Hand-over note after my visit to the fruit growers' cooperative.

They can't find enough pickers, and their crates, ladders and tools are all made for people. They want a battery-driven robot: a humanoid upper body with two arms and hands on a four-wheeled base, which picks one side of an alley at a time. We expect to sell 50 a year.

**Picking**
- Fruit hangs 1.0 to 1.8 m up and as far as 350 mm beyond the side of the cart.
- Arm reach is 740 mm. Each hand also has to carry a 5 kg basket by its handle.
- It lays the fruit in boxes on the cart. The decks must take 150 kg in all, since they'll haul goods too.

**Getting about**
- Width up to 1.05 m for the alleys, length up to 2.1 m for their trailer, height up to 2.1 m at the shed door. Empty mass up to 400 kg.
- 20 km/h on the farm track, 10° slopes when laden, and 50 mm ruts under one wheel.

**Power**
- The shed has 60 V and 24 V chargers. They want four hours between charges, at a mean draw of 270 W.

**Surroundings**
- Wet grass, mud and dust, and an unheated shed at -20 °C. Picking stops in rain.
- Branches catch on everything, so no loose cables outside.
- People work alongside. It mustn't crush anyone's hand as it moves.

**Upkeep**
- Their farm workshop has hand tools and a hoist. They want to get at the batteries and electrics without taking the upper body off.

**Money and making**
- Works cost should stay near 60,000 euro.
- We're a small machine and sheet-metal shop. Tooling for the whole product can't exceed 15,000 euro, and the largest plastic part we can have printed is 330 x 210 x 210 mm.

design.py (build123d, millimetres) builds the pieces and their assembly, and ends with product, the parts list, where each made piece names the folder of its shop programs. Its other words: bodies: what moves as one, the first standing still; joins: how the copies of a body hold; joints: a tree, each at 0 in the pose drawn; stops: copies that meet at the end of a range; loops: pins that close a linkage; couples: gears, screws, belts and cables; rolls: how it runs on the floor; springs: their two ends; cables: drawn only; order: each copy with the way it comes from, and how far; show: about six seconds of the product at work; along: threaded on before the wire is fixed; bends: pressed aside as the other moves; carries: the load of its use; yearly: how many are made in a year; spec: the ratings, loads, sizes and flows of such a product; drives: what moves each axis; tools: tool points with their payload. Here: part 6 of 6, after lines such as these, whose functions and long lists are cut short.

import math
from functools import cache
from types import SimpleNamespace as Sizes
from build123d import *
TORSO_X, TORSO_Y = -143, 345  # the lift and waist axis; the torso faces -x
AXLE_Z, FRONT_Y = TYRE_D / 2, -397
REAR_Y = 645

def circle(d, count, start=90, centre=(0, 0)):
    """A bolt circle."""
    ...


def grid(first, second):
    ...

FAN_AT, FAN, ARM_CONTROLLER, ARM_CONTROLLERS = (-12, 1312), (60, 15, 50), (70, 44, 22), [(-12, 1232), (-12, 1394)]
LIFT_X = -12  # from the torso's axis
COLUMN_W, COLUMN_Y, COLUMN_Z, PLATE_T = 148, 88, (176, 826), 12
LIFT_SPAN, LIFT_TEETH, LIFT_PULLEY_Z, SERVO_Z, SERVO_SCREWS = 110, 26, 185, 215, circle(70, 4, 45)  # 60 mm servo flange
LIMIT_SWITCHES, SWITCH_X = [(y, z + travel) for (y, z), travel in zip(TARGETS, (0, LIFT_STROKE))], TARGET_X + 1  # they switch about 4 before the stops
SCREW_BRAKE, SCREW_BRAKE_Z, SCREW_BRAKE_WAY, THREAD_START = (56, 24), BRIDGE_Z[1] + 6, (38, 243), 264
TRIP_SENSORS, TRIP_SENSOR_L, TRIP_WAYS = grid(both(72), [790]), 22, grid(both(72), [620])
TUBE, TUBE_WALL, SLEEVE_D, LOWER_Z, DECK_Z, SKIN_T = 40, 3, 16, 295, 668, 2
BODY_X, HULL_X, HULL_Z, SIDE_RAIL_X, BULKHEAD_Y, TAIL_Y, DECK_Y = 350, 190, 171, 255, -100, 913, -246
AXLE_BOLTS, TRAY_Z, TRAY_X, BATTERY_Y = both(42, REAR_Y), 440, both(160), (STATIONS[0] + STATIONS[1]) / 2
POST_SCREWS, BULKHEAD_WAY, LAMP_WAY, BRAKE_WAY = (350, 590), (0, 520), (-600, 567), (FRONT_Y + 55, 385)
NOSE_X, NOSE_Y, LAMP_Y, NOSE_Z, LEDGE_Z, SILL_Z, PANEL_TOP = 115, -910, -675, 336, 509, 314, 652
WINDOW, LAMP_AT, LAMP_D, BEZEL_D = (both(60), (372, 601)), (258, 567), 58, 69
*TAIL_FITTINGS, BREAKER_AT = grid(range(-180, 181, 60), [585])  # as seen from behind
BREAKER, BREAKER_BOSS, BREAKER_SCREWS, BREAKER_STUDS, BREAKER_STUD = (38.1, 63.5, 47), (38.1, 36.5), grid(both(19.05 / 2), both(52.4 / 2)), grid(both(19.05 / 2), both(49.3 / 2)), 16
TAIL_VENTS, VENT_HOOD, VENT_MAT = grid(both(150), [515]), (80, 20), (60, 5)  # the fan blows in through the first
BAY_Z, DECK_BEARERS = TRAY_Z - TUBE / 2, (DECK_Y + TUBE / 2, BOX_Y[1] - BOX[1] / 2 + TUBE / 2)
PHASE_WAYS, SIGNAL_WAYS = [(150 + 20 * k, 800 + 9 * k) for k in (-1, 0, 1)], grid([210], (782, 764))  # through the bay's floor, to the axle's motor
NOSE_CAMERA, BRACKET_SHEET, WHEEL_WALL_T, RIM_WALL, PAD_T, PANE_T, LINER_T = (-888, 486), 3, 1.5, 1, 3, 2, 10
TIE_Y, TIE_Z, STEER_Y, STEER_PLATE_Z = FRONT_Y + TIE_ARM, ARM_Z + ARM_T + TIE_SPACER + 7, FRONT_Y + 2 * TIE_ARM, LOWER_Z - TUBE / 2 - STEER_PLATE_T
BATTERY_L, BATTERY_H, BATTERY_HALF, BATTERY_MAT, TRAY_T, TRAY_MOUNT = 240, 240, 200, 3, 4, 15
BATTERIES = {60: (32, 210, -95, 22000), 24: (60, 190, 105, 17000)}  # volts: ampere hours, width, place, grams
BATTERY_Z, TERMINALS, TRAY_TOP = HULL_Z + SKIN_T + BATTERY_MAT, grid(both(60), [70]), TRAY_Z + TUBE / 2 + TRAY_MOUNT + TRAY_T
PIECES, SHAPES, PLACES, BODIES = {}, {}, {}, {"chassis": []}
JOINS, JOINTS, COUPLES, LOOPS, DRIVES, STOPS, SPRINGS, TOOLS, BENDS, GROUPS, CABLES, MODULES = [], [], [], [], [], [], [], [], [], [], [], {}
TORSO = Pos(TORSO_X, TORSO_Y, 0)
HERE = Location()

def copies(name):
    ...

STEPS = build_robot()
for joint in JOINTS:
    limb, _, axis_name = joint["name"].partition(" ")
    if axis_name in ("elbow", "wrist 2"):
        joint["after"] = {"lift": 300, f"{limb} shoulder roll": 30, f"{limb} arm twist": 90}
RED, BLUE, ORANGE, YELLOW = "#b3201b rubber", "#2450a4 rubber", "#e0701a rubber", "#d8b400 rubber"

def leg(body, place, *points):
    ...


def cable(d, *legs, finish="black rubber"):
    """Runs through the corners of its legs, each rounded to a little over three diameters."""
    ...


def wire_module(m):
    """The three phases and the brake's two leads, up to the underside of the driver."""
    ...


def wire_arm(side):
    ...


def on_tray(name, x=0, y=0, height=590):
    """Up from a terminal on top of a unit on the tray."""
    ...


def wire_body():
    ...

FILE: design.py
def wire_cart():
    on = lambda *points: leg("chassis", HERE, *points)
    behind = lambda k, depth, x=0: on(*[(x - TAIL_FITTINGS[k][0], TAIL_Y + SKIN_T - depth - run, TAIL_FITTINGS[k][1]) for run in (0, 28)])
    link = lambda d, a, b, finish="black rubber": cable(d, a, b[::-1], finish=finish)
    load_24, line_24, load_60, line_60 = [(-x - BREAKER_AT[0], TAIL_Y - BREAKER[2] - BREAKER_STUD, z + BREAKER_AT[1]) for x, z in BREAKER_STUDS]
    for volts, lane, (x, y, z), minus in ((60, -62, line_60, on_tray("Traction controller", -60, -45, 565)), (24, -30, line_24, on_tray("Fuse block", 18, -20, 562))):
        post = lambda k, height: leg("chassis", Pos(BATTERIES[volts][2], BATTERY_Y), (*TERMINALS[k], BATTERY_Z + BATTERY_H + 12), (*TERMINALS[k], height))
        cable(7, post(0, 575), on((lane, 215, 575), (lane, 480, 575), (x, 780, z), (x, y, z)), finish=RED)
        link(7, post(1, 562) + on((-42 if volts == 60 else 50, 300, 562), (-42 if volts == 60 else 50, 500, 562)), minus)
    link(6, on(load_60), on_tray("Traction contactor", -9.5, 0, load_60[2]), RED)
    link(6, on(load_24, (load_24[0], 828, load_24[2])), on_tray("Body contactor", -12, 0, load_24[2]), RED)
    for d, a, b, finish in ((7, ("Traction contactor", 12, 0, 585), ("Traction controller", -60, -27, 585), RED),
                            (6, ("Traction contactor", 12, -10, 594), ("Fuse block", -15, -25, 594), RED),
                            (4.5, ("Fuse block", -3, -25, 542), ("Lift driver", -50, 27, 542), RED), (4.5, ("Fuse block", 18, -32, 534), ("Lift driver", -58, 20, 534), "black rubber"),
                            (5, ("Body contactor", -12, -10, 568), ("Power board", 40, -32, 568), RED), (5, ("Fuse block", 18, 20, 545), ("Power board", 33, -32, 545), "black rubber"),
                            (7, ("Body contactor", 12, 0, 566), ("Fuse block", -15, 20, 566), RED), (5, ("Fuse block", 18, 40, 560), ("Traction controller", -70, -45, 560), "black rubber"),
                            (6, ("Body contactor", -5, -14, 559), ("Fuse block", -15, 0, 559), RED), (4, ("Fuse block", -3, 0, 538), ("Steering contactor", -8, -6, 538), RED),
                            (4, ("Steering contactor", 8, -6, 544), ("Steering driver", -45, 27, 544), RED), (4, ("Fuse block", 18, 0, 534), ("Steering driver", -35, 27, 534), "black rubber"),
                            (4, ("Fuse block", -15, 40, 578), ("Traction contactor", -12, -10, 578), RED),
                            (4, ("Power board", -45, -28, 556), ("Computer", -55, 63, 556), RED), (3, ("Power board", -25, -28, 550), ("Ethernet switch", -42, 20, 550), RED),
                            (3, ("Power board", -5, 28, 573), ("Safety relay", -38, -16, 573), RED), (3, ("Safety relay", -38, -8, 569), ("Traction contactor", 0, 14, 569), YELLOW),
                            (3, ("Safety relay", -25, -16, 566), ("Body contactor", 0, 14, 566), YELLOW), (3, ("Safety relay", 38, 16, 565), ("Steering contactor", 0, 8, 565), YELLOW),
                            (4, ("Safety relay", 38, -8, 569), ("Traction controller", -60, 40, 569), YELLOW), (4, ("Safety relay", 38, -16, 612), ("Lift driver", -30, 27, 612), YELLOW),
                            (3, ("Safety relay", -15, -16, 601), ("Computer", 50, 63, 601), YELLOW), (4, ("Computer", 80, -63, 556), ("Ethernet switch", -20, -15, 556), BLUE),
                            (3, ("Computer", 80, 0, 552), ("Lift driver", -50, 0, 552), BLUE), (3, ("Lift driver", 50, 27, 535), ("Steering driver", 45, -27, 535), BLUE),
                            (3, ("Steering driver", 45, 27, 550), ("Traction controller", 45, -45, 550), BLUE)):
        link(d, on_tray(*a), on_tray(*b), finish)
    for k, depth, d, end, finish in ((0, 34, 3, ("Safety relay", 38, 0, 578), YELLOW), (1, 34, 3, ("Safety relay", 38, 8, 573), YELLOW), (2, 34, 3, ("Power board", 15, 2.5, 574), "black rubber"),
                                     (3, 30, 4, ("Ethernet switch", 0, 15, 546), BLUE), (4, 30, 4, ("Computer", 70, 63, 560), BLUE)):
        link(d, behind(k, depth), on_tray(*end), finish)
    link(6, behind(5, 24, -4) + on((-124, 810, 602)), on_tray("Power board", 35, 32, 602), ORANGE)
    link(6, behind(5, 24, 4), on_tray("Fuse block", 0, 62, 592), ORANGE)
    (x, z), y = TAIL_VENTS[0], TAIL_Y - FAN[1] / 2
    link(2.5, on((-x - FAN[0] / 2, y, z), (70, y, z), (60, y, 560), (-135, 895, 560)), on_tray("Power board", 0, 28, 550))
    for k, ((y, z), (_, way)) in enumerate(zip(TRIP_SENSORS, TRIP_WAYS)):
        path = (COLUMN_W / 2 - TRIP_SENSOR_L, y, z), (41, y, z), (41, y, z - 20), (52, y, z - 40), (52, y, way), (110 + 8 * k, y, way), (110 + 8 * k, 130, way)
        link(3, leg("chassis", TORSO * Pos(LIFT_X, 0, 0), *path), on_tray("Safety relay", 14 + 8 * k, -16, way), YELLOW)

    for d, height, ways, radius, finish in ((8, 580, PHASE_WAYS, 79, ORANGE), (4, 556, SIGNAL_WAYS, 50, "black rubber")):  # three phases of 16 mm2; Hall sensors; parking brake
        for x, y in ways:
            source = on_tray("Safety relay", 30, -8, 598) if (x, y) == SIGNAL_WAYS[1] else on_tray("Traction controller", 60, y - 800, height)
            mouth = (x, y, BAY_Z - WHEEL_WALL_T - 2.1)
            cable(d, source, on((245, y, source[1][1].Z), (245, y, 448), (x, y, 448), mouth), finish=finish)
            cable(d + 3, on(mouth, (x, y, AXLE_Z + 90 + math.sqrt(radius ** 2 - (y - REAR_Y - 125) ** 2))))  # in a hose under the bay's floor
    servo_x, wall = TORSO_X + LIFT_X + LIFT_SPAN, TORSO_X + LIFT_X + SWITCH_X + 35
    for d, x, finish in ((6, -10, ORANGE), (4, 10, BLUE)):
        link(d, on_tray("Lift driver", x - 20, -27, 540), on((servo_x + x, TORSO_Y, SERVO_Z + 135), (servo_x + x, TORSO_Y, 540)), finish)
    for x, height, turn, (y, z) in ((10, 530, 10, LIMIT_SWITCHES[0]), (20, 618, wall + 10, LIMIT_SWITCHES[1])):
        cable(3, on_tray("Lift driver", x, -27, height), on((turn - 8, TORSO_Y + y, height), (turn, TORSO_Y + y, z), (wall, TORSO_Y + y, z)))
    z, way = SCREW_BRAKE_WAY[1], TORSO_Y + SCREW_BRAKE_WAY[0]
    cable(3, on_tray("Lift driver", 0, -27, 535), on((5, way, 535), (5, way, z), (TORSO_X + LIFT_X + 45, way, z), (TORSO_X + LIFT_X + 20, TORSO_Y + 20, z)))

    ways = [on((80 + 2 * x, 440, 60 + z), (80 + 2 * x, 100, 60 + z), (x, BULKHEAD_Y + 50, z), (x, BULKHEAD_Y - 40, z)) for x, z in [*circle(20, 6, -90, BULKHEAD_WAY), BULKHEAD_WAY]]
    cable(6, on_tray("Steering driver", 0, -27, 570), ways[0], on((110, STEER_Y + 62, 400), (110, STEER_Y + 62, STEER_PLATE_Z - 16)), finish=ORANGE)
    cable(5, on_tray("Ethernet switch", 20, -15, 590), ways[3], on((0, -700, NOSE_CAMERA[1]), (0, NOSE_CAMERA[0] + 16, NOSE_CAMERA[1])), finish=BLUE)
    cable(3, on_tray("Power board", -21, -28, 580), ways[6], on((0, -700, NOSE_CAMERA[1] - 12), (0, NOSE_CAMERA[0] + 16, NOSE_CAMERA[1] - 12)))
    for side, word in ((-1, "left"), (1, "right")):
        cable(3, on_tray("Power board", 5 * side - 35, 28, 585), ways[3 - side], on((side * 120, *LAMP_WAY), (side * LAMP_AT[0], *LAMP_WAY), (side * LAMP_AT[0], LAMP_Y + 19, LAMP_AT[1])))
        cable(3, on_tray("Safety relay", 26 + 4 * side, 4, 606 + 2 * side), on((90 + 4 * side, 760, 606 + 2 * side)), ways[side], on((side * 120, *BRAKE_WAY), (side * 245, *BRAKE_WAY), (side * 245, BRAKE_WAY[0], 300)),
              leg(f"{word} knuckle", HERE, (side * 227, FRONT_Y + 45, 240), (side * 226, FRONT_Y + 22, 200), (side * 224, FRONT_Y + 22, 160), (side * 232, FRONT_Y + 22, 150)))


wire_cart()
wire_body()
for module in MODULES.values():
    wire_module(module)
for arm_side in (-1, 1):
    wire_arm(arm_side)

# ---------------------------------------------------------------- one picking cycle
ARM_AXES = ("shoulder pitch", "shoulder roll", "arm twist", "elbow", "forearm twist", "wrist 1", "wrist 2")


def arms(*angles):
    return {f"{word} {axis}": angle for word in ("left", "right") for axis, angle in zip(ARM_AXES, angles)}


def grip(fingers, *thumb):
    angles = {**{f"{name} finger": fingers for name in ("index", "middle", "ring", "little")}, **dict(zip(("thumb turn", "thumb flex 1", "thumb flex 2"), thumb))}
    return {f"{word} {axis}": angle for word in ("left", "right") for axis, angle in angles.items()}


SHOW = [{"move": {"roll": 350, "steering": 12, "lift": 140, "head turn": 35}, "seconds": 1},  # drive along the row and look for fruit
        {"move": {"roll": 500, "steering": 0, "lift": 350, "head turn": 0, "head nod": 25, **arms(35, 20, 80, 85, -60, 0, 0)}, "seconds": 1.4},  # rise
        {"move": {"waist lean": 15, **arms(85, 10, 80, 35, -75, 20, 20), **grip(0, 85, -33, 0)}, "seconds": 0.8},  # reach
        {"move": grip(18, 85, -19, 10), "seconds": 0.4},
        {"move": {"waist lean": 0, "head nod": 10, **arms(45, 15, 80, 75, -30, -15, -25)}, "seconds": 0.7},  # twist the fruit off
        {"move": {"lift": 100, "waist turn": 115, "waist lean": 25, "head nod": -20, **arms(25, 2, 70, 30, -65, 0, 15)}, "seconds": 1.9},  # over the front box
        {"move": grip(0, 85, -33, 0), "seconds": 0.4}]

if __name__ == "__main__":
    assembly = Compound(children=[
        *copies("Side rail"),  # Side rail
        *copies("Cross member"),  # Cross member
        *copies("Tail member"),  # Tail member
        *copies("Post"),  # Post
        *copies("Bay floor"),  # Bay floor
        *copies("Deck bearer"),  # Deck bearer
        *copies("Column bearer"),  # Column bearer
        *copies("Top rail"),  # Top rail
        *copies("Bolt sleeve"),  # Bolt sleeve
        *copies("Axle seat"),  # Axle seat
        *copies("Column sleeve"),  # Column sleeve
        *copies("Front rail"),  # Front rail
        *copies("Bulkhead"),  # Bulkhead
        *copies("Steering plate"),  # Steering plate
        *copies("Pivot plate"),  # Pivot plate
        *copies("Hood bearer"),  # Hood bearer
        *copies("Tub"),  # Tub
        *copies("Battery stop"),  # Battery stop
        *copies("Front wheel wall"),  # Front wheel wall
        *copies("Hull"),  # Hull
        *copies("Bow"),  # Bow
        *copies("Nose"),  # Nose
        *copies("Nose floor"),  # Nose floor
        *copies("Camera bracket"),  # Camera bracket
        *copies("Lamp panel left"),  # Lamp panel left
        *copies("Lamp panel right"),  # Lamp panel right
        *copies("Rivet nut M5"),  # Rivet nut M5
        *copies("Rivet nut M6"),  # Rivet nut M6
        *copies("Steering motor"),  # Steering motor
        *copies("Steering shaft"),  # Steering shaft
        *copies("Drop arm"),  # Drop arm
        *copies("Washer 30"),  # Washer 30
        *copies("Button screw M6x10"),  # Button screw M6x10
        *copies("Cap screw M8x20"),  # Cap screw M8x20
        *copies("Swing pad"),  # Swing pad
        *copies("Axle beam"),  # Axle beam
        *copies("Axle upright"),  # Axle upright
        *copies("Kingpin block"),  # Kingpin block
        *copies("Kingpin bush"),  # Kingpin bush
        *copies("Pivot sleeve"),  # Pivot sleeve
        *copies("Cap screw M16x150"),  # Cap screw M16x150
        *copies("Lock nut M16"),  # Lock nut M16
        *copies("Axle cover"),  # Axle cover
        *copies("Button screw M5x16"),  # Button screw M5x16
        *copies("Tie rod"),  # Tie rod
        *copies("Thin nut M10"),  # Thin nut M10
        *copies("Rod end"),  # Rod end
        *copies("Rod end ball"),  # Rod end ball
        *copies("Rod end spacer"),  # Rod end spacer
        *copies("Cap screw M10x35"),  # Cap screw M10x35
        *copies("Spindle"),  # Spindle
        *copies("Kingpin"),  # Kingpin
        *copies("Steering arm"),  # Steering arm
        *copies("Front rubber spring"),  # Front rubber spring
        *copies("Wheel hub"),  # Wheel hub
        *copies("Bearing 25x52x15 outer ring"),  # Bearing 25x52x15 outer ring
        *copies("Bearing 25x52x15 inner ring"),  # Bearing 25x52x15 inner ring
        *copies("Bearing spacer"),  # Bearing spacer
        *copies("Wheel disc"),  # Wheel disc
        *copies("Cap screw M6x16"),  # Cap screw M6x16
        *copies("Washer 34"),  # Washer 34
        *copies("Cap screw M10x25"),  # Cap screw M10x25
        *copies("Brake calliper"),  # Brake calliper
        *copies("Washer 44"),  # Washer 44
        *copies("Rim"),  # Rim
        *copies("Tyre"),  # Tyre
        *copies("Cap screw M10x16"),  # Cap screw M10x16
        *copies("Rear axle"),  # Rear axle
        *copies("Half shaft"),  # Half shaft
        *copies("Cap screw M10x90"),  # Cap screw M10x90
        *copies("Lock nut M10"),  # Lock nut M10
        *copies("Grommet 12"),  # Grommet 12
        *copies("Grommet 40"),  # Grommet 40
        *copies("Rubber buffer 30"),  # Rubber buffer 30
        *copies("Lock nut M8"),  # Lock nut M8
        *copies("Window"),  # Window
        *copies("Nose camera"),  # Nose camera
        *copies("Cap screw M4x10"),  # Cap screw M4x10
        *copies("Lamp bezel"),  # Lamp bezel
        *copies("Lamp"),  # Lamp
        *copies("Ring nut M40"),  # Ring nut M40
        *copies("Lift bridge"),  # Lift bridge
        *copies("Bearing 15x32x18 outer ring"),  # Bearing 15x32x18 outer ring
        *copies("Bearing 15x32x18 inner ring"),  # Bearing 15x32x18 inner ring
        *copies("Thrust cap"),  # Thrust cap
        *copies("Screw brake"),  # Screw brake
        *copies("Screw brake disc"),  # Screw brake disc
        *copies("Cap screw M4x40"),  # Cap screw M4x40
        *copies("Ball screw"),  # Ball screw
        *copies("Ball nut"),  # Ball nut
        *copies("Nut block"),  # Nut block
        *copies("Cap screw M6x25"),  # Cap screw M6x25
        *copies("Ring nut M15"),  # Ring nut M15
        *copies("Column plate"),  # Column plate
        *copies("Lift rail"),  # Lift rail
        *copies("Cap screw M5x20"),  # Cap screw M5x20
        *copies("Rail carriage"),  # Rail carriage
        *copies("Stop pin"),  # Stop pin
        *copies("Mast plate"),  # Mast plate
        *copies("Stop dog"),  # Stop dog
        *copies("Stop pad"),  # Stop pad
        *copies("Cap screw M5x12"),  # Cap screw M5x12
        *copies("Lock nut M6"),  # Lock nut M6
        *copies("Cap screw M6x20"),  # Cap screw M6x20
        *copies("Mast cover"),  # Mast cover
        *copies("Button screw M4x8"),  # Button screw M4x8
        *copies("Column wall"),  # Column wall
        *copies("Trip sensor"),  # Trip sensor
        *copies("Ring nut M8"),  # Ring nut M8
        *copies("Cap screw M6x40"),  # Cap screw M6x40
        *copies("Limit switch"),  # Limit switch
        *copies("Lift servo"),  # Lift servo
        *copies("Lift servo shaft"),  # Lift servo shaft
        *copies("Cap screw M5x25"),  # Cap screw M5x25
        *copies("Lock nut M5"),  # Lock nut M5
        *copies("Lift pulley 14"),  # Lift pulley 14
        *copies("Lift pulley 12"),  # Lift pulley 12
        *copies("Lift belt"),  # Lift belt
        *copies("Washer 45"),  # Washer 45
        *copies("Column shim"),  # Column shim
        *copies("Bay plug"),  # Bay plug
        *copies("Battery mat"),  # Battery mat
        *copies("Battery pad"),  # Battery pad
        *copies("Battery 60 V"),  # Battery 60 V
        *copies("Battery 24 V"),  # Battery 24 V
        *copies("Battery strap"),  # Battery strap
        *copies("Battery side pad"),  # Battery side pad
        *copies("Grommet 8"),  # Grommet 8
        *copies("Rubber buffer 20"),  # Rubber buffer 20
        *copies("Tray"),  # Tray
        *copies("Computer"),  # Computer
        *copies("Cap screw M4x6"),  # Cap screw M4x6
        *copies("Ethernet switch"),  # Ethernet switch
        *copies("Lift driver"),  # Lift driver
        *copies("Steering driver"),  # Steering driver
        *copies("Traction controller"),  # Traction controller
        *copies("Main contactor"),  # Main contactor
        *copies("Steering contactor"),  # Steering contactor
        *copies("Fuse block"),  # Fuse block
        *copies("Safety relay"),  # Safety relay
        *copies("Board spacer"),  # Board spacer
        *copies("Power board"),  # Power board
        *copies("Cap screw M3x16"),  # Cap screw M3x16
        *copies("Rear wheel wall"),  # Rear wheel wall
        *copies("Belt hatch"),  # Belt hatch
        *copies("Steering hatch"),  # Steering hatch
        *copies("Side panel"),  # Side panel
        *copies("Tail panel"),  # Tail panel
        *copies("Emergency stop"),  # Emergency stop
        *copies("Ring nut M22"),  # Ring nut M22
        *copies("Reset button"),  # Reset button
        *copies("System switch"),  # System switch
        *copies("Network socket"),  # Network socket
        *copies("USB socket"),  # USB socket
        *copies("Charging socket"),  # Charging socket
        *copies("Circuit breaker"),  # Circuit breaker
        *copies("Cap screw M3x6"),  # Cap screw M3x6
        *copies("Filter mat"),  # Filter mat
        *copies("Vent hood"),  # Vent hood
        *copies("Fan"),  # Fan
        *copies("Cap screw M4x25"),  # Cap screw M4x25
        *copies("Hood"),  # Hood
        *copies("Box guide long"),  # Box guide long
        *copies("Box guide short"),  # Box guide short
        *copies("Middle hood"),  # Middle hood
        *copies("Hood pad"),  # Hood pad
        *copies("Fruit box"),  # Fruit box
        *copies("Box rim long"),  # Box rim long
        *copies("Box rim short"),  # Box rim short
        *copies("Box liner"),  # Box liner
        *copies("Corner pad"),  # Corner pad
        *copies("Deck"),  # Deck
        *copies("Middle deck"),  # Middle deck
        *copies("Deck pad"),  # Deck pad
        *copies("Column seal"),  # Column seal
        *copies("Hole plug"),  # Hole plug
        *copies("Glide tape"),  # Glide tape
        *copies("Trip spring"),  # Trip spring
        *copies("Trip collar"),  # Trip collar
        *copies("Spring peg"),  # Spring peg
        *copies("Mast wiper"),  # Mast wiper
        *copies("Cap screw M5x8"),  # Cap screw M5x8
        *copies("Lift table"),  # Lift table
        *copies("Waist post"),  # Waist post
        *copies("Torso shelf"),  # Torso shelf
        *copies("Shoulder mount"),  # Shoulder mount
        *copies("Bearing 60x71x5 outer ring"),  # Bearing 60x71x5 outer ring
        *copies("Bearing 60x71x5 inner ring"),  # Bearing 60x71x5 inner ring
        *copies("Bearing 10x15x4 outer ring"),  # Bearing 10x15x4 outer ring
        *copies("Bearing 10x15x4 inner ring"),  # Bearing 10x15x4 inner ring
        *copies("Bearing 15x21x4 outer ring"),  # Bearing 15x21x4 outer ring
        *copies("Bearing 15x21x4 inner ring"),  # Bearing 15x21x4 inner ring
        *copies("Gear housing 20"),  # Gear housing 20
        *copies("Output hub 20"),  # Output hub 20
        *copies("Seal sleeve 20"),  # Seal sleeve 20
        *copies("Dowel 4x10"),  # Dowel 4x10
        *copies("Cable tube 20"),  # Cable tube 20
        *copies("Bearing cap 20"),  # Bearing cap 20
        *copies("Cap screw M3x10"),  # Cap screw M3x10
        *copies("Lip seal 20"),  # Lip seal 20
        *copies("Circular spline 20"),  # Circular spline 20
        *copies("Cap screw M3x12"),  # Cap screw M3x12
        *copies("Flexspline 20"),  # Flexspline 20
        *copies("Rotor shaft 20"),  # Rotor shaft 20
        *copies("Wave generator 20"),  # Wave generator 20
        *copies("Rotor 20"),  # Rotor 20
        *copies("Motor housing 20"),  # Motor housing 20
        *copies("Stator 20"),  # Stator 20
        *copies("Brake 44"),  # Brake 44
        *copies("Brake disc 44"),  # Brake disc 44
        *copies("Countersunk screw M2.5x12"),  # Countersunk screw M2.5x12
        *copies("Encoder ring 14"),  # Encoder ring 14
        *copies("Joint driver 60"),  # Joint driver 60
        *copies("Encoder ring 10"),  # Encoder ring 10
        *copies("Driver cover 20"),  # Driver cover 20
        *copies("Countersunk screw M2.5x25"),  # Countersunk screw M2.5x25
        *copies("Cap screw M3x25"),  # Cap screw M3x25
        *copies("Waist ring"),  # Waist ring
        *copies("Bearing 110x135x12 outer ring"),  # Bearing 110x135x12 outer ring
        *copies("Bearing 110x135x12 inner ring"),  # Bearing 110x135x12 inner ring
        *copies("Bearing 20x27x4 outer ring"),  # Bearing 20x27x4 outer ring
        *copies("Bearing 20x27x4 inner ring"),  # Bearing 20x27x4 inner ring
        *copies("Bearing 30x42x7 outer ring"),  # Bearing 30x42x7 outer ring
        *copies("Bearing 30x42x7 inner ring"),  # Bearing 30x42x7 inner ring
        *copies("Gear housing 40"),  # Gear housing 40
        *copies("Output hub 40"),  # Output hub 40
        *copies("Seal sleeve 40"),  # Seal sleeve 40
        *copies("Dowel 6x16"),  # Dowel 6x16
        *copies("Cable tube 40"),  # Cable tube 40
        *copies("Bearing cap 40"),  # Bearing cap 40
        *copies("Cap screw M4x16"),  # Cap screw M4x16
        *copies("Lip seal 40"),  # Lip seal 40
        *copies("Circular spline 40"),  # Circular spline 40
        *copies("Flexspline 40"),  # Flexspline 40
        *copies("Rotor shaft 40"),  # Rotor shaft 40
        *copies("Wave generator 40"),  # Wave generator 40
        *copies("Rotor 40"),  # Rotor 40
        *copies("Motor housing 40"),  # Motor housing 40
        *copies("Stator 40"),  # Stator 40
        *copies("Brake 80"),  # Brake 80
        *copies("Brake disc 80"),  # Brake disc 80
        *copies("Countersunk screw M4x25"),  # Countersunk screw M4x25
        *copies("Encoder ring 29"),  # Encoder ring 29
        *copies("Joint driver 100"),  # Joint driver 100
        *copies("Encoder ring 20"),  # Encoder ring 20
        *copies("Driver cover 40"),  # Driver cover 40
        *copies("Countersunk screw M4x45"),  # Countersunk screw M4x45
        *copies("Cap screw M4x30"),  # Cap screw M4x30
        *copies("Waist yoke"),  # Waist yoke
        *copies("Cap screw M4x35"),  # Cap screw M4x35
        *copies("Driven spine plate"),  # Driven spine plate
        *copies("Idler spine plate"),  # Idler spine plate
        *copies("Bearing 110x126x8 outer ring"),  # Bearing 110x126x8 outer ring
        *copies("Bearing 110x126x8 inner ring"),  # Bearing 110x126x8 inner ring
        *copies("Cap screw M5x16"),  # Cap screw M5x16
        *copies("Collar plate"),  # Collar plate
        *copies("Bearing 30x41x5 outer ring"),  # Bearing 30x41x5 outer ring
        *copies("Bearing 30x41x5 inner ring"),  # Bearing 30x41x5 inner ring
        *copies("Bearing 6x10x3 outer ring"),  # Bearing 6x10x3 outer ring
        *copies("Bearing 6x10x3 inner ring"),  # Bearing 6x10x3 inner ring
        *copies("Gear housing 11"),  # Gear housing 11
        *copies("Output hub 11"),  # Output hub 11
        *copies("Seal sleeve 11"),  # Seal sleeve 11
        *copies("Dowel 2x5"),  # Dowel 2x5
        *copies("Cable tube 11"),  # Cable tube 11
        *copies("Bearing cap 11"),  # Bearing cap 11
        *copies("Cap screw M2x6"),  # Cap screw M2x6
        *copies("Lip seal 11"),  # Lip seal 11
        *copies("Circular spline 11"),  # Circular spline 11
        *copies("Cap screw M2x8"),  # Cap screw M2x8
        *copies("Flexspline 11"),  # Flexspline 11
        *copies("Rotor shaft 11"),  # Rotor shaft 11
        *copies("Wave generator 11"),  # Wave generator 11
        *copies("Rotor 11"),  # Rotor 11
        *copies("Motor housing 11"),  # Motor housing 11
        *copies("Stator 11"),  # Stator 11
        *copies("Brake 30"),  # Brake 30
        *copies("Brake disc 30"),  # Brake disc 30
        *copies("Countersunk screw M2x10"),  # Countersunk screw M2x10
        *copies("Encoder ring 9"),  # Encoder ring 9
        *copies("Joint driver 37"),  # Joint driver 37
        *copies("Encoder ring 6"),  # Encoder ring 6
        *copies("Driver cover 11"),  # Driver cover 11
        *copies("Countersunk screw M2x20"),  # Countersunk screw M2x20
        *copies("Cap screw M2x16"),  # Cap screw M2x16
        *copies("Neck yoke"),  # Neck yoke
        *copies("Cap screw M2x14"),  # Cap screw M2x14
        *copies("Head post"),  # Head post
        *copies("Cap screw M6x80"),  # Cap screw M6x80
        *copies("Rack plate"),  # Rack plate
        *copies("Cap screw M4x12"),  # Cap screw M4x12
        *copies("Arm controller"),  # Arm controller
        *copies("Belly front"),  # Belly front
        *copies("Belly back"),  # Belly back
        *copies("Hip front"),  # Hip front
        *copies("Midriff front"),  # Midriff front
        *copies("Chest front"),  # Chest front
        *copies("Waistband front"),  # Waistband front
        *copies("Display"),  # Display
        *copies("Speaker"),  # Speaker
        *copies("Hip back"),  # Hip back
        *copies("Midriff back"),  # Midriff back
        *copies("Chest back"),  # Chest back
        *copies("Waistband back"),  # Waistband back
        *copies("Tapping screw 2.9x13"),  # Tapping screw 2.9x13
        *copies("Neck bellows"),  # Neck bellows
        *copies("Camera shelf"),  # Camera shelf
        *copies("Head camera"),  # Head camera
        *copies("Head front"),  # Head front
        *copies("Neck cowl front"),  # Neck cowl front
        *copies("Visor"),  # Visor
        *copies("Microphone"),  # Microphone
        *copies("Head back"),  # Head back
        *copies("Neck cowl back"),  # Neck cowl back
        *copies("Ear ring"),  # Ear ring
        *copies("Ear disc"),  # Ear disc
        *copies("Upper arm tube"),  # Upper arm tube
        *copies("Dowel 3x8"),  # Dowel 3x8
        *copies("Bearing 50x61x5 outer ring"),  # Bearing 50x61x5 outer ring
        *copies("Bearing 50x61x5 inner ring"),  # Bearing 50x61x5 inner ring
        *copies("Gear housing 17"),  # Gear housing 17
        *copies("Output hub 17"),  # Output hub 17
        *copies("Seal sleeve 17"),  # Seal sleeve 17
        *copies("Cable tube 17"),  # Cable tube 17
        *copies("Bearing cap 17"),  # Bearing cap 17
        *copies("Cap screw M2.5x8"),  # Cap screw M2.5x8
        *copies("Lip seal 17"),  # Lip seal 17
        *copies("Circular spline 17"),  # Circular spline 17
        *copies("Flexspline 17"),  # Flexspline 17
        *copies("Rotor shaft 17"),  # Rotor shaft 17
        *copies("Wave generator 17"),  # Wave generator 17
        *copies("Rotor 17"),  # Rotor 17
        *copies("Motor housing 17"),  # Motor housing 17
        *copies("Stator 17"),  # Stator 17
        *copies("Joint driver 50"),  # Joint driver 50
        *copies("Driver cover 17"),  # Driver cover 17
        *copies("Countersunk screw M2.5x20"),  # Countersunk screw M2.5x20
        *copies("Cap screw M2.5x18"),  # Cap screw M2.5x18
        *copies("Shoulder yoke"),  # Shoulder yoke
        *copies("Cap screw M3x20"),  # Cap screw M3x20
        *copies("Elbow yoke"),  # Elbow yoke
        *copies("Cap screw M2.5x20"),  # Cap screw M2.5x20
        *copies("Elbow link"),  # Elbow link
        *copies("Forearm frame"),  # Forearm frame
        *copies("Wrist drive pulley"),  # Wrist drive pulley
        *copies("Cap screw M3x8"),  # Cap screw M3x8
        *copies("Wrist gimbal"),  # Wrist gimbal
        *copies("Cap screw M2x20"),  # Cap screw M2x20
        *copies("Wrist pulley"),  # Wrist pulley
        *copies("Wrist belt"),  # Wrist belt
        *copies("Dowel 5x12"),  # Dowel 5x12
        *copies("Wrist cheek"),  # Wrist cheek
        *copies("Trunnion bush"),  # Trunnion bush
        *copies("Cuff ring"),  # Cuff ring
        *copies("Button screw M4x12"),  # Button screw M4x12
        *copies("Countersunk screw M4x10"),  # Countersunk screw M4x10
        *copies("Elbow bellows"),  # Elbow bellows
        *copies("Palm left"),  # Palm left
        *copies("Insert M4x6"),  # Insert M4x6
        *copies("Finger motor"),  # Finger motor
        *copies("Finger motor shaft"),  # Finger motor shaft
        *copies("Finger lever tapped"),  # Finger lever tapped
        *copies("Dowel 3x20"),  # Dowel 3x20
        *copies("Proximal phalanx"),  # Proximal phalanx
        *copies("Distal phalanx"),  # Distal phalanx
        *copies("Dowel 3x16"),  # Dowel 3x16
        *copies("Finger link"),  # Finger link
        *copies("Finger lever"),  # Finger lever
        *copies("Tactile pad"),  # Tactile pad
        *copies("Countersunk screw M2.5x6"),  # Countersunk screw M2.5x6
        *copies("Thumb tip"),  # Thumb tip
        *copies("Thumb metacarpal"),  # Thumb metacarpal
        *copies("Thumb base"),  # Thumb base
        *copies("Thumb lever tapped"),  # Thumb lever tapped
        *copies("Thumb lever"),  # Thumb lever
        *copies("Hand board"),  # Hand board
        *copies("Tapping screw 2.2x9.5"),  # Tapping screw 2.2x9.5
        *copies("Hand back"),  # Hand back
        *copies("Hand marker"),  # Hand marker
        *copies("Hand yoke"),  # Hand yoke
        *copies("Countersunk screw M3x8"),  # Countersunk screw M3x8
        *copies("Wrist bellows"),  # Wrist bellows
        *copies("Shoulder bellows"),  # Shoulder bellows
        *copies("Shoulder bracket"),  # Shoulder bracket
        *copies("Countersunk screw M4x16"),  # Countersunk screw M4x16
        *copies("Shoulder front left"),  # Shoulder front left
        *copies("Shoulder back left"),  # Shoulder back left
        *copies("Shoulder brush left"),  # Shoulder brush left
        *copies("Upper arm front left"),  # Upper arm front left
        *copies("Upper arm back left"),  # Upper arm back left
        *copies("Forearm front left"),  # Forearm front left
        *copies("Forearm back left"),  # Forearm back left
        *copies("Palm right"),  # Palm right
        *copies("Shoulder front right"),  # Shoulder front right
        *copies("Shoulder back right"),  # Shoulder back right
        *copies("Shoulder brush right"),  # Shoulder brush right
        *copies("Upper arm front right"),  # Upper arm front right
        *copies("Upper arm back right"),  # Upper arm back right
        *copies("Forearm front right"),  # Forearm front right
        *copies("Forearm back right"),  # Forearm back right
    ])

product = {
    "name": "Wheeled humanoid fruit-picking robot",
    "yearly": 50,
    "pieces": PIECES,
    "bodies": BODIES,
    "joins": JOINS,
    "joints": JOINTS,
    "stops": STOPS,
    "springs": SPRINGS,
    "loops": LOOPS,
    "couples": COUPLES,
    "bends": BENDS,
    "drives": DRIVES,
    "tools": TOOLS,
    "rolls": {"along": [0, -1, 0], "wheels": [[f"{end} {word} wheel", f"Tyre-{k + 1}"] for k, (end, word) in enumerate(grid(("front", "rear"), ("left", "right")))]},
    # Rails. 60 V, 60 A: 60 V battery, breaker, traction contactor and traction controller, in 10 mm2; from the contactor through a 25 A fuse in the fuse block, a red and a black 4 mm2 core to the lift driver.
    #   24 V logic, 7 A: 24 V battery, breaker, power board (system switch, fuses), then computer, Ethernet switch, nose camera, safety relay with the cart's brakes, lamps and tail fan, in two-core cables.
    #   24 V drives, 60 A: breaker, body contactor, fuse block; from there a red and a black core each to the waist (30 A, 4 mm2) and the arm controllers (50 A, 6 mm2).
    #   24 V steering, 15 A: breaker, fuse block, steering contactor, steering driver. Both batteries' returns meet on the fuse block's bar.
    #   Charging, 20 A: two of the socket's poles go to the power board (24 V), two to the fuse block (60 V); each pair has its fuse and its return.
    #   12 V for the head camera, light rings and microphone comes from the upper arm controller in the camera's cable.
    # Axle motor (57 A, 75 peak, three cores) and its Hall sensors: traction controller. Parking brake and both callipers: safety relay, a cable each.
    # Lift servo with brake, its encoder, the screw's brake and two limit switches: lift driver, five cables. Steering motor with encoder: steering driver, one cable.
    # Each joint module's motor, brake and two encoders: its own driver. Amperes at full speed with losses, rated and peak: waist turn 17, 40; lean 8.4, 20; size 20 10.3, 24; size 17 4.6, 13; size 11 1.8, 3.
    #   Waist: an XT60 plug (30 A, 60 peak) into each driver; the lean driver's comes from an XT30 (15 A, 30 peak) on the turn driver. CAN: computer, display, turn, lean; the display's 24 V comes from a 1 A fuse on the turn driver.
    #   Arms: lower controller left, upper right. A 2.5 mm2 pair on a 25 A slow fuse runs to the elbow, then 0.75 mm2 on a 7.5 A in-line fuse to the hand; CAN goes from plug to plug.
    #   The pair goes into and out of each size 20 driver by XT30 plugs (15 A, 30 peak, to which the controller holds its arm); their motors' leads are 1.5 mm2.
    #   The smaller drivers are spliced to the pair by both their plugs (13 A together, 5 A on size 11), which so carry their own motor only. Neck: upper controller, 2 A, head turn, head nod (0.4 A each).
    # Finger motors (24 V, 0.33 A, 0.5 peak) with encoders, and tactile pads: hand board, 3.5 A at most through a 6.5 A plug. Fan: upper controller. Speaker: lower controller. Light rings and microphone: head camera.
    # Stop. Both buttons, and one trip sensor in each, lie in series in the safety relay's two channels. Its contacts at once cut the coils of both callipers and of the parking brake, the safe-torque-off inputs of
    #   traction controller and lift driver, and the traction and body contactors; one tells the computer. Steering stays alive for 3 s. Only the reset button brings the power back.
    #   2 x 60 and 22 x 16 N m stop the laden cart from 20 km/h in 4.7 m, and in 8.2 m down 10 degrees.
    "cables": CABLES,
    "order": GROUPS + STEPS,
    "carries": [{"on": [f"Fruit box-{k}"], "newtons": 736} for k in (1, 2)],  # the vehicle's 150 kg
    "spec": {"size": [925, 1880, 1850], "grams": 300000, "volts": 60, "watts": 270},
    "show": SHOW,
}
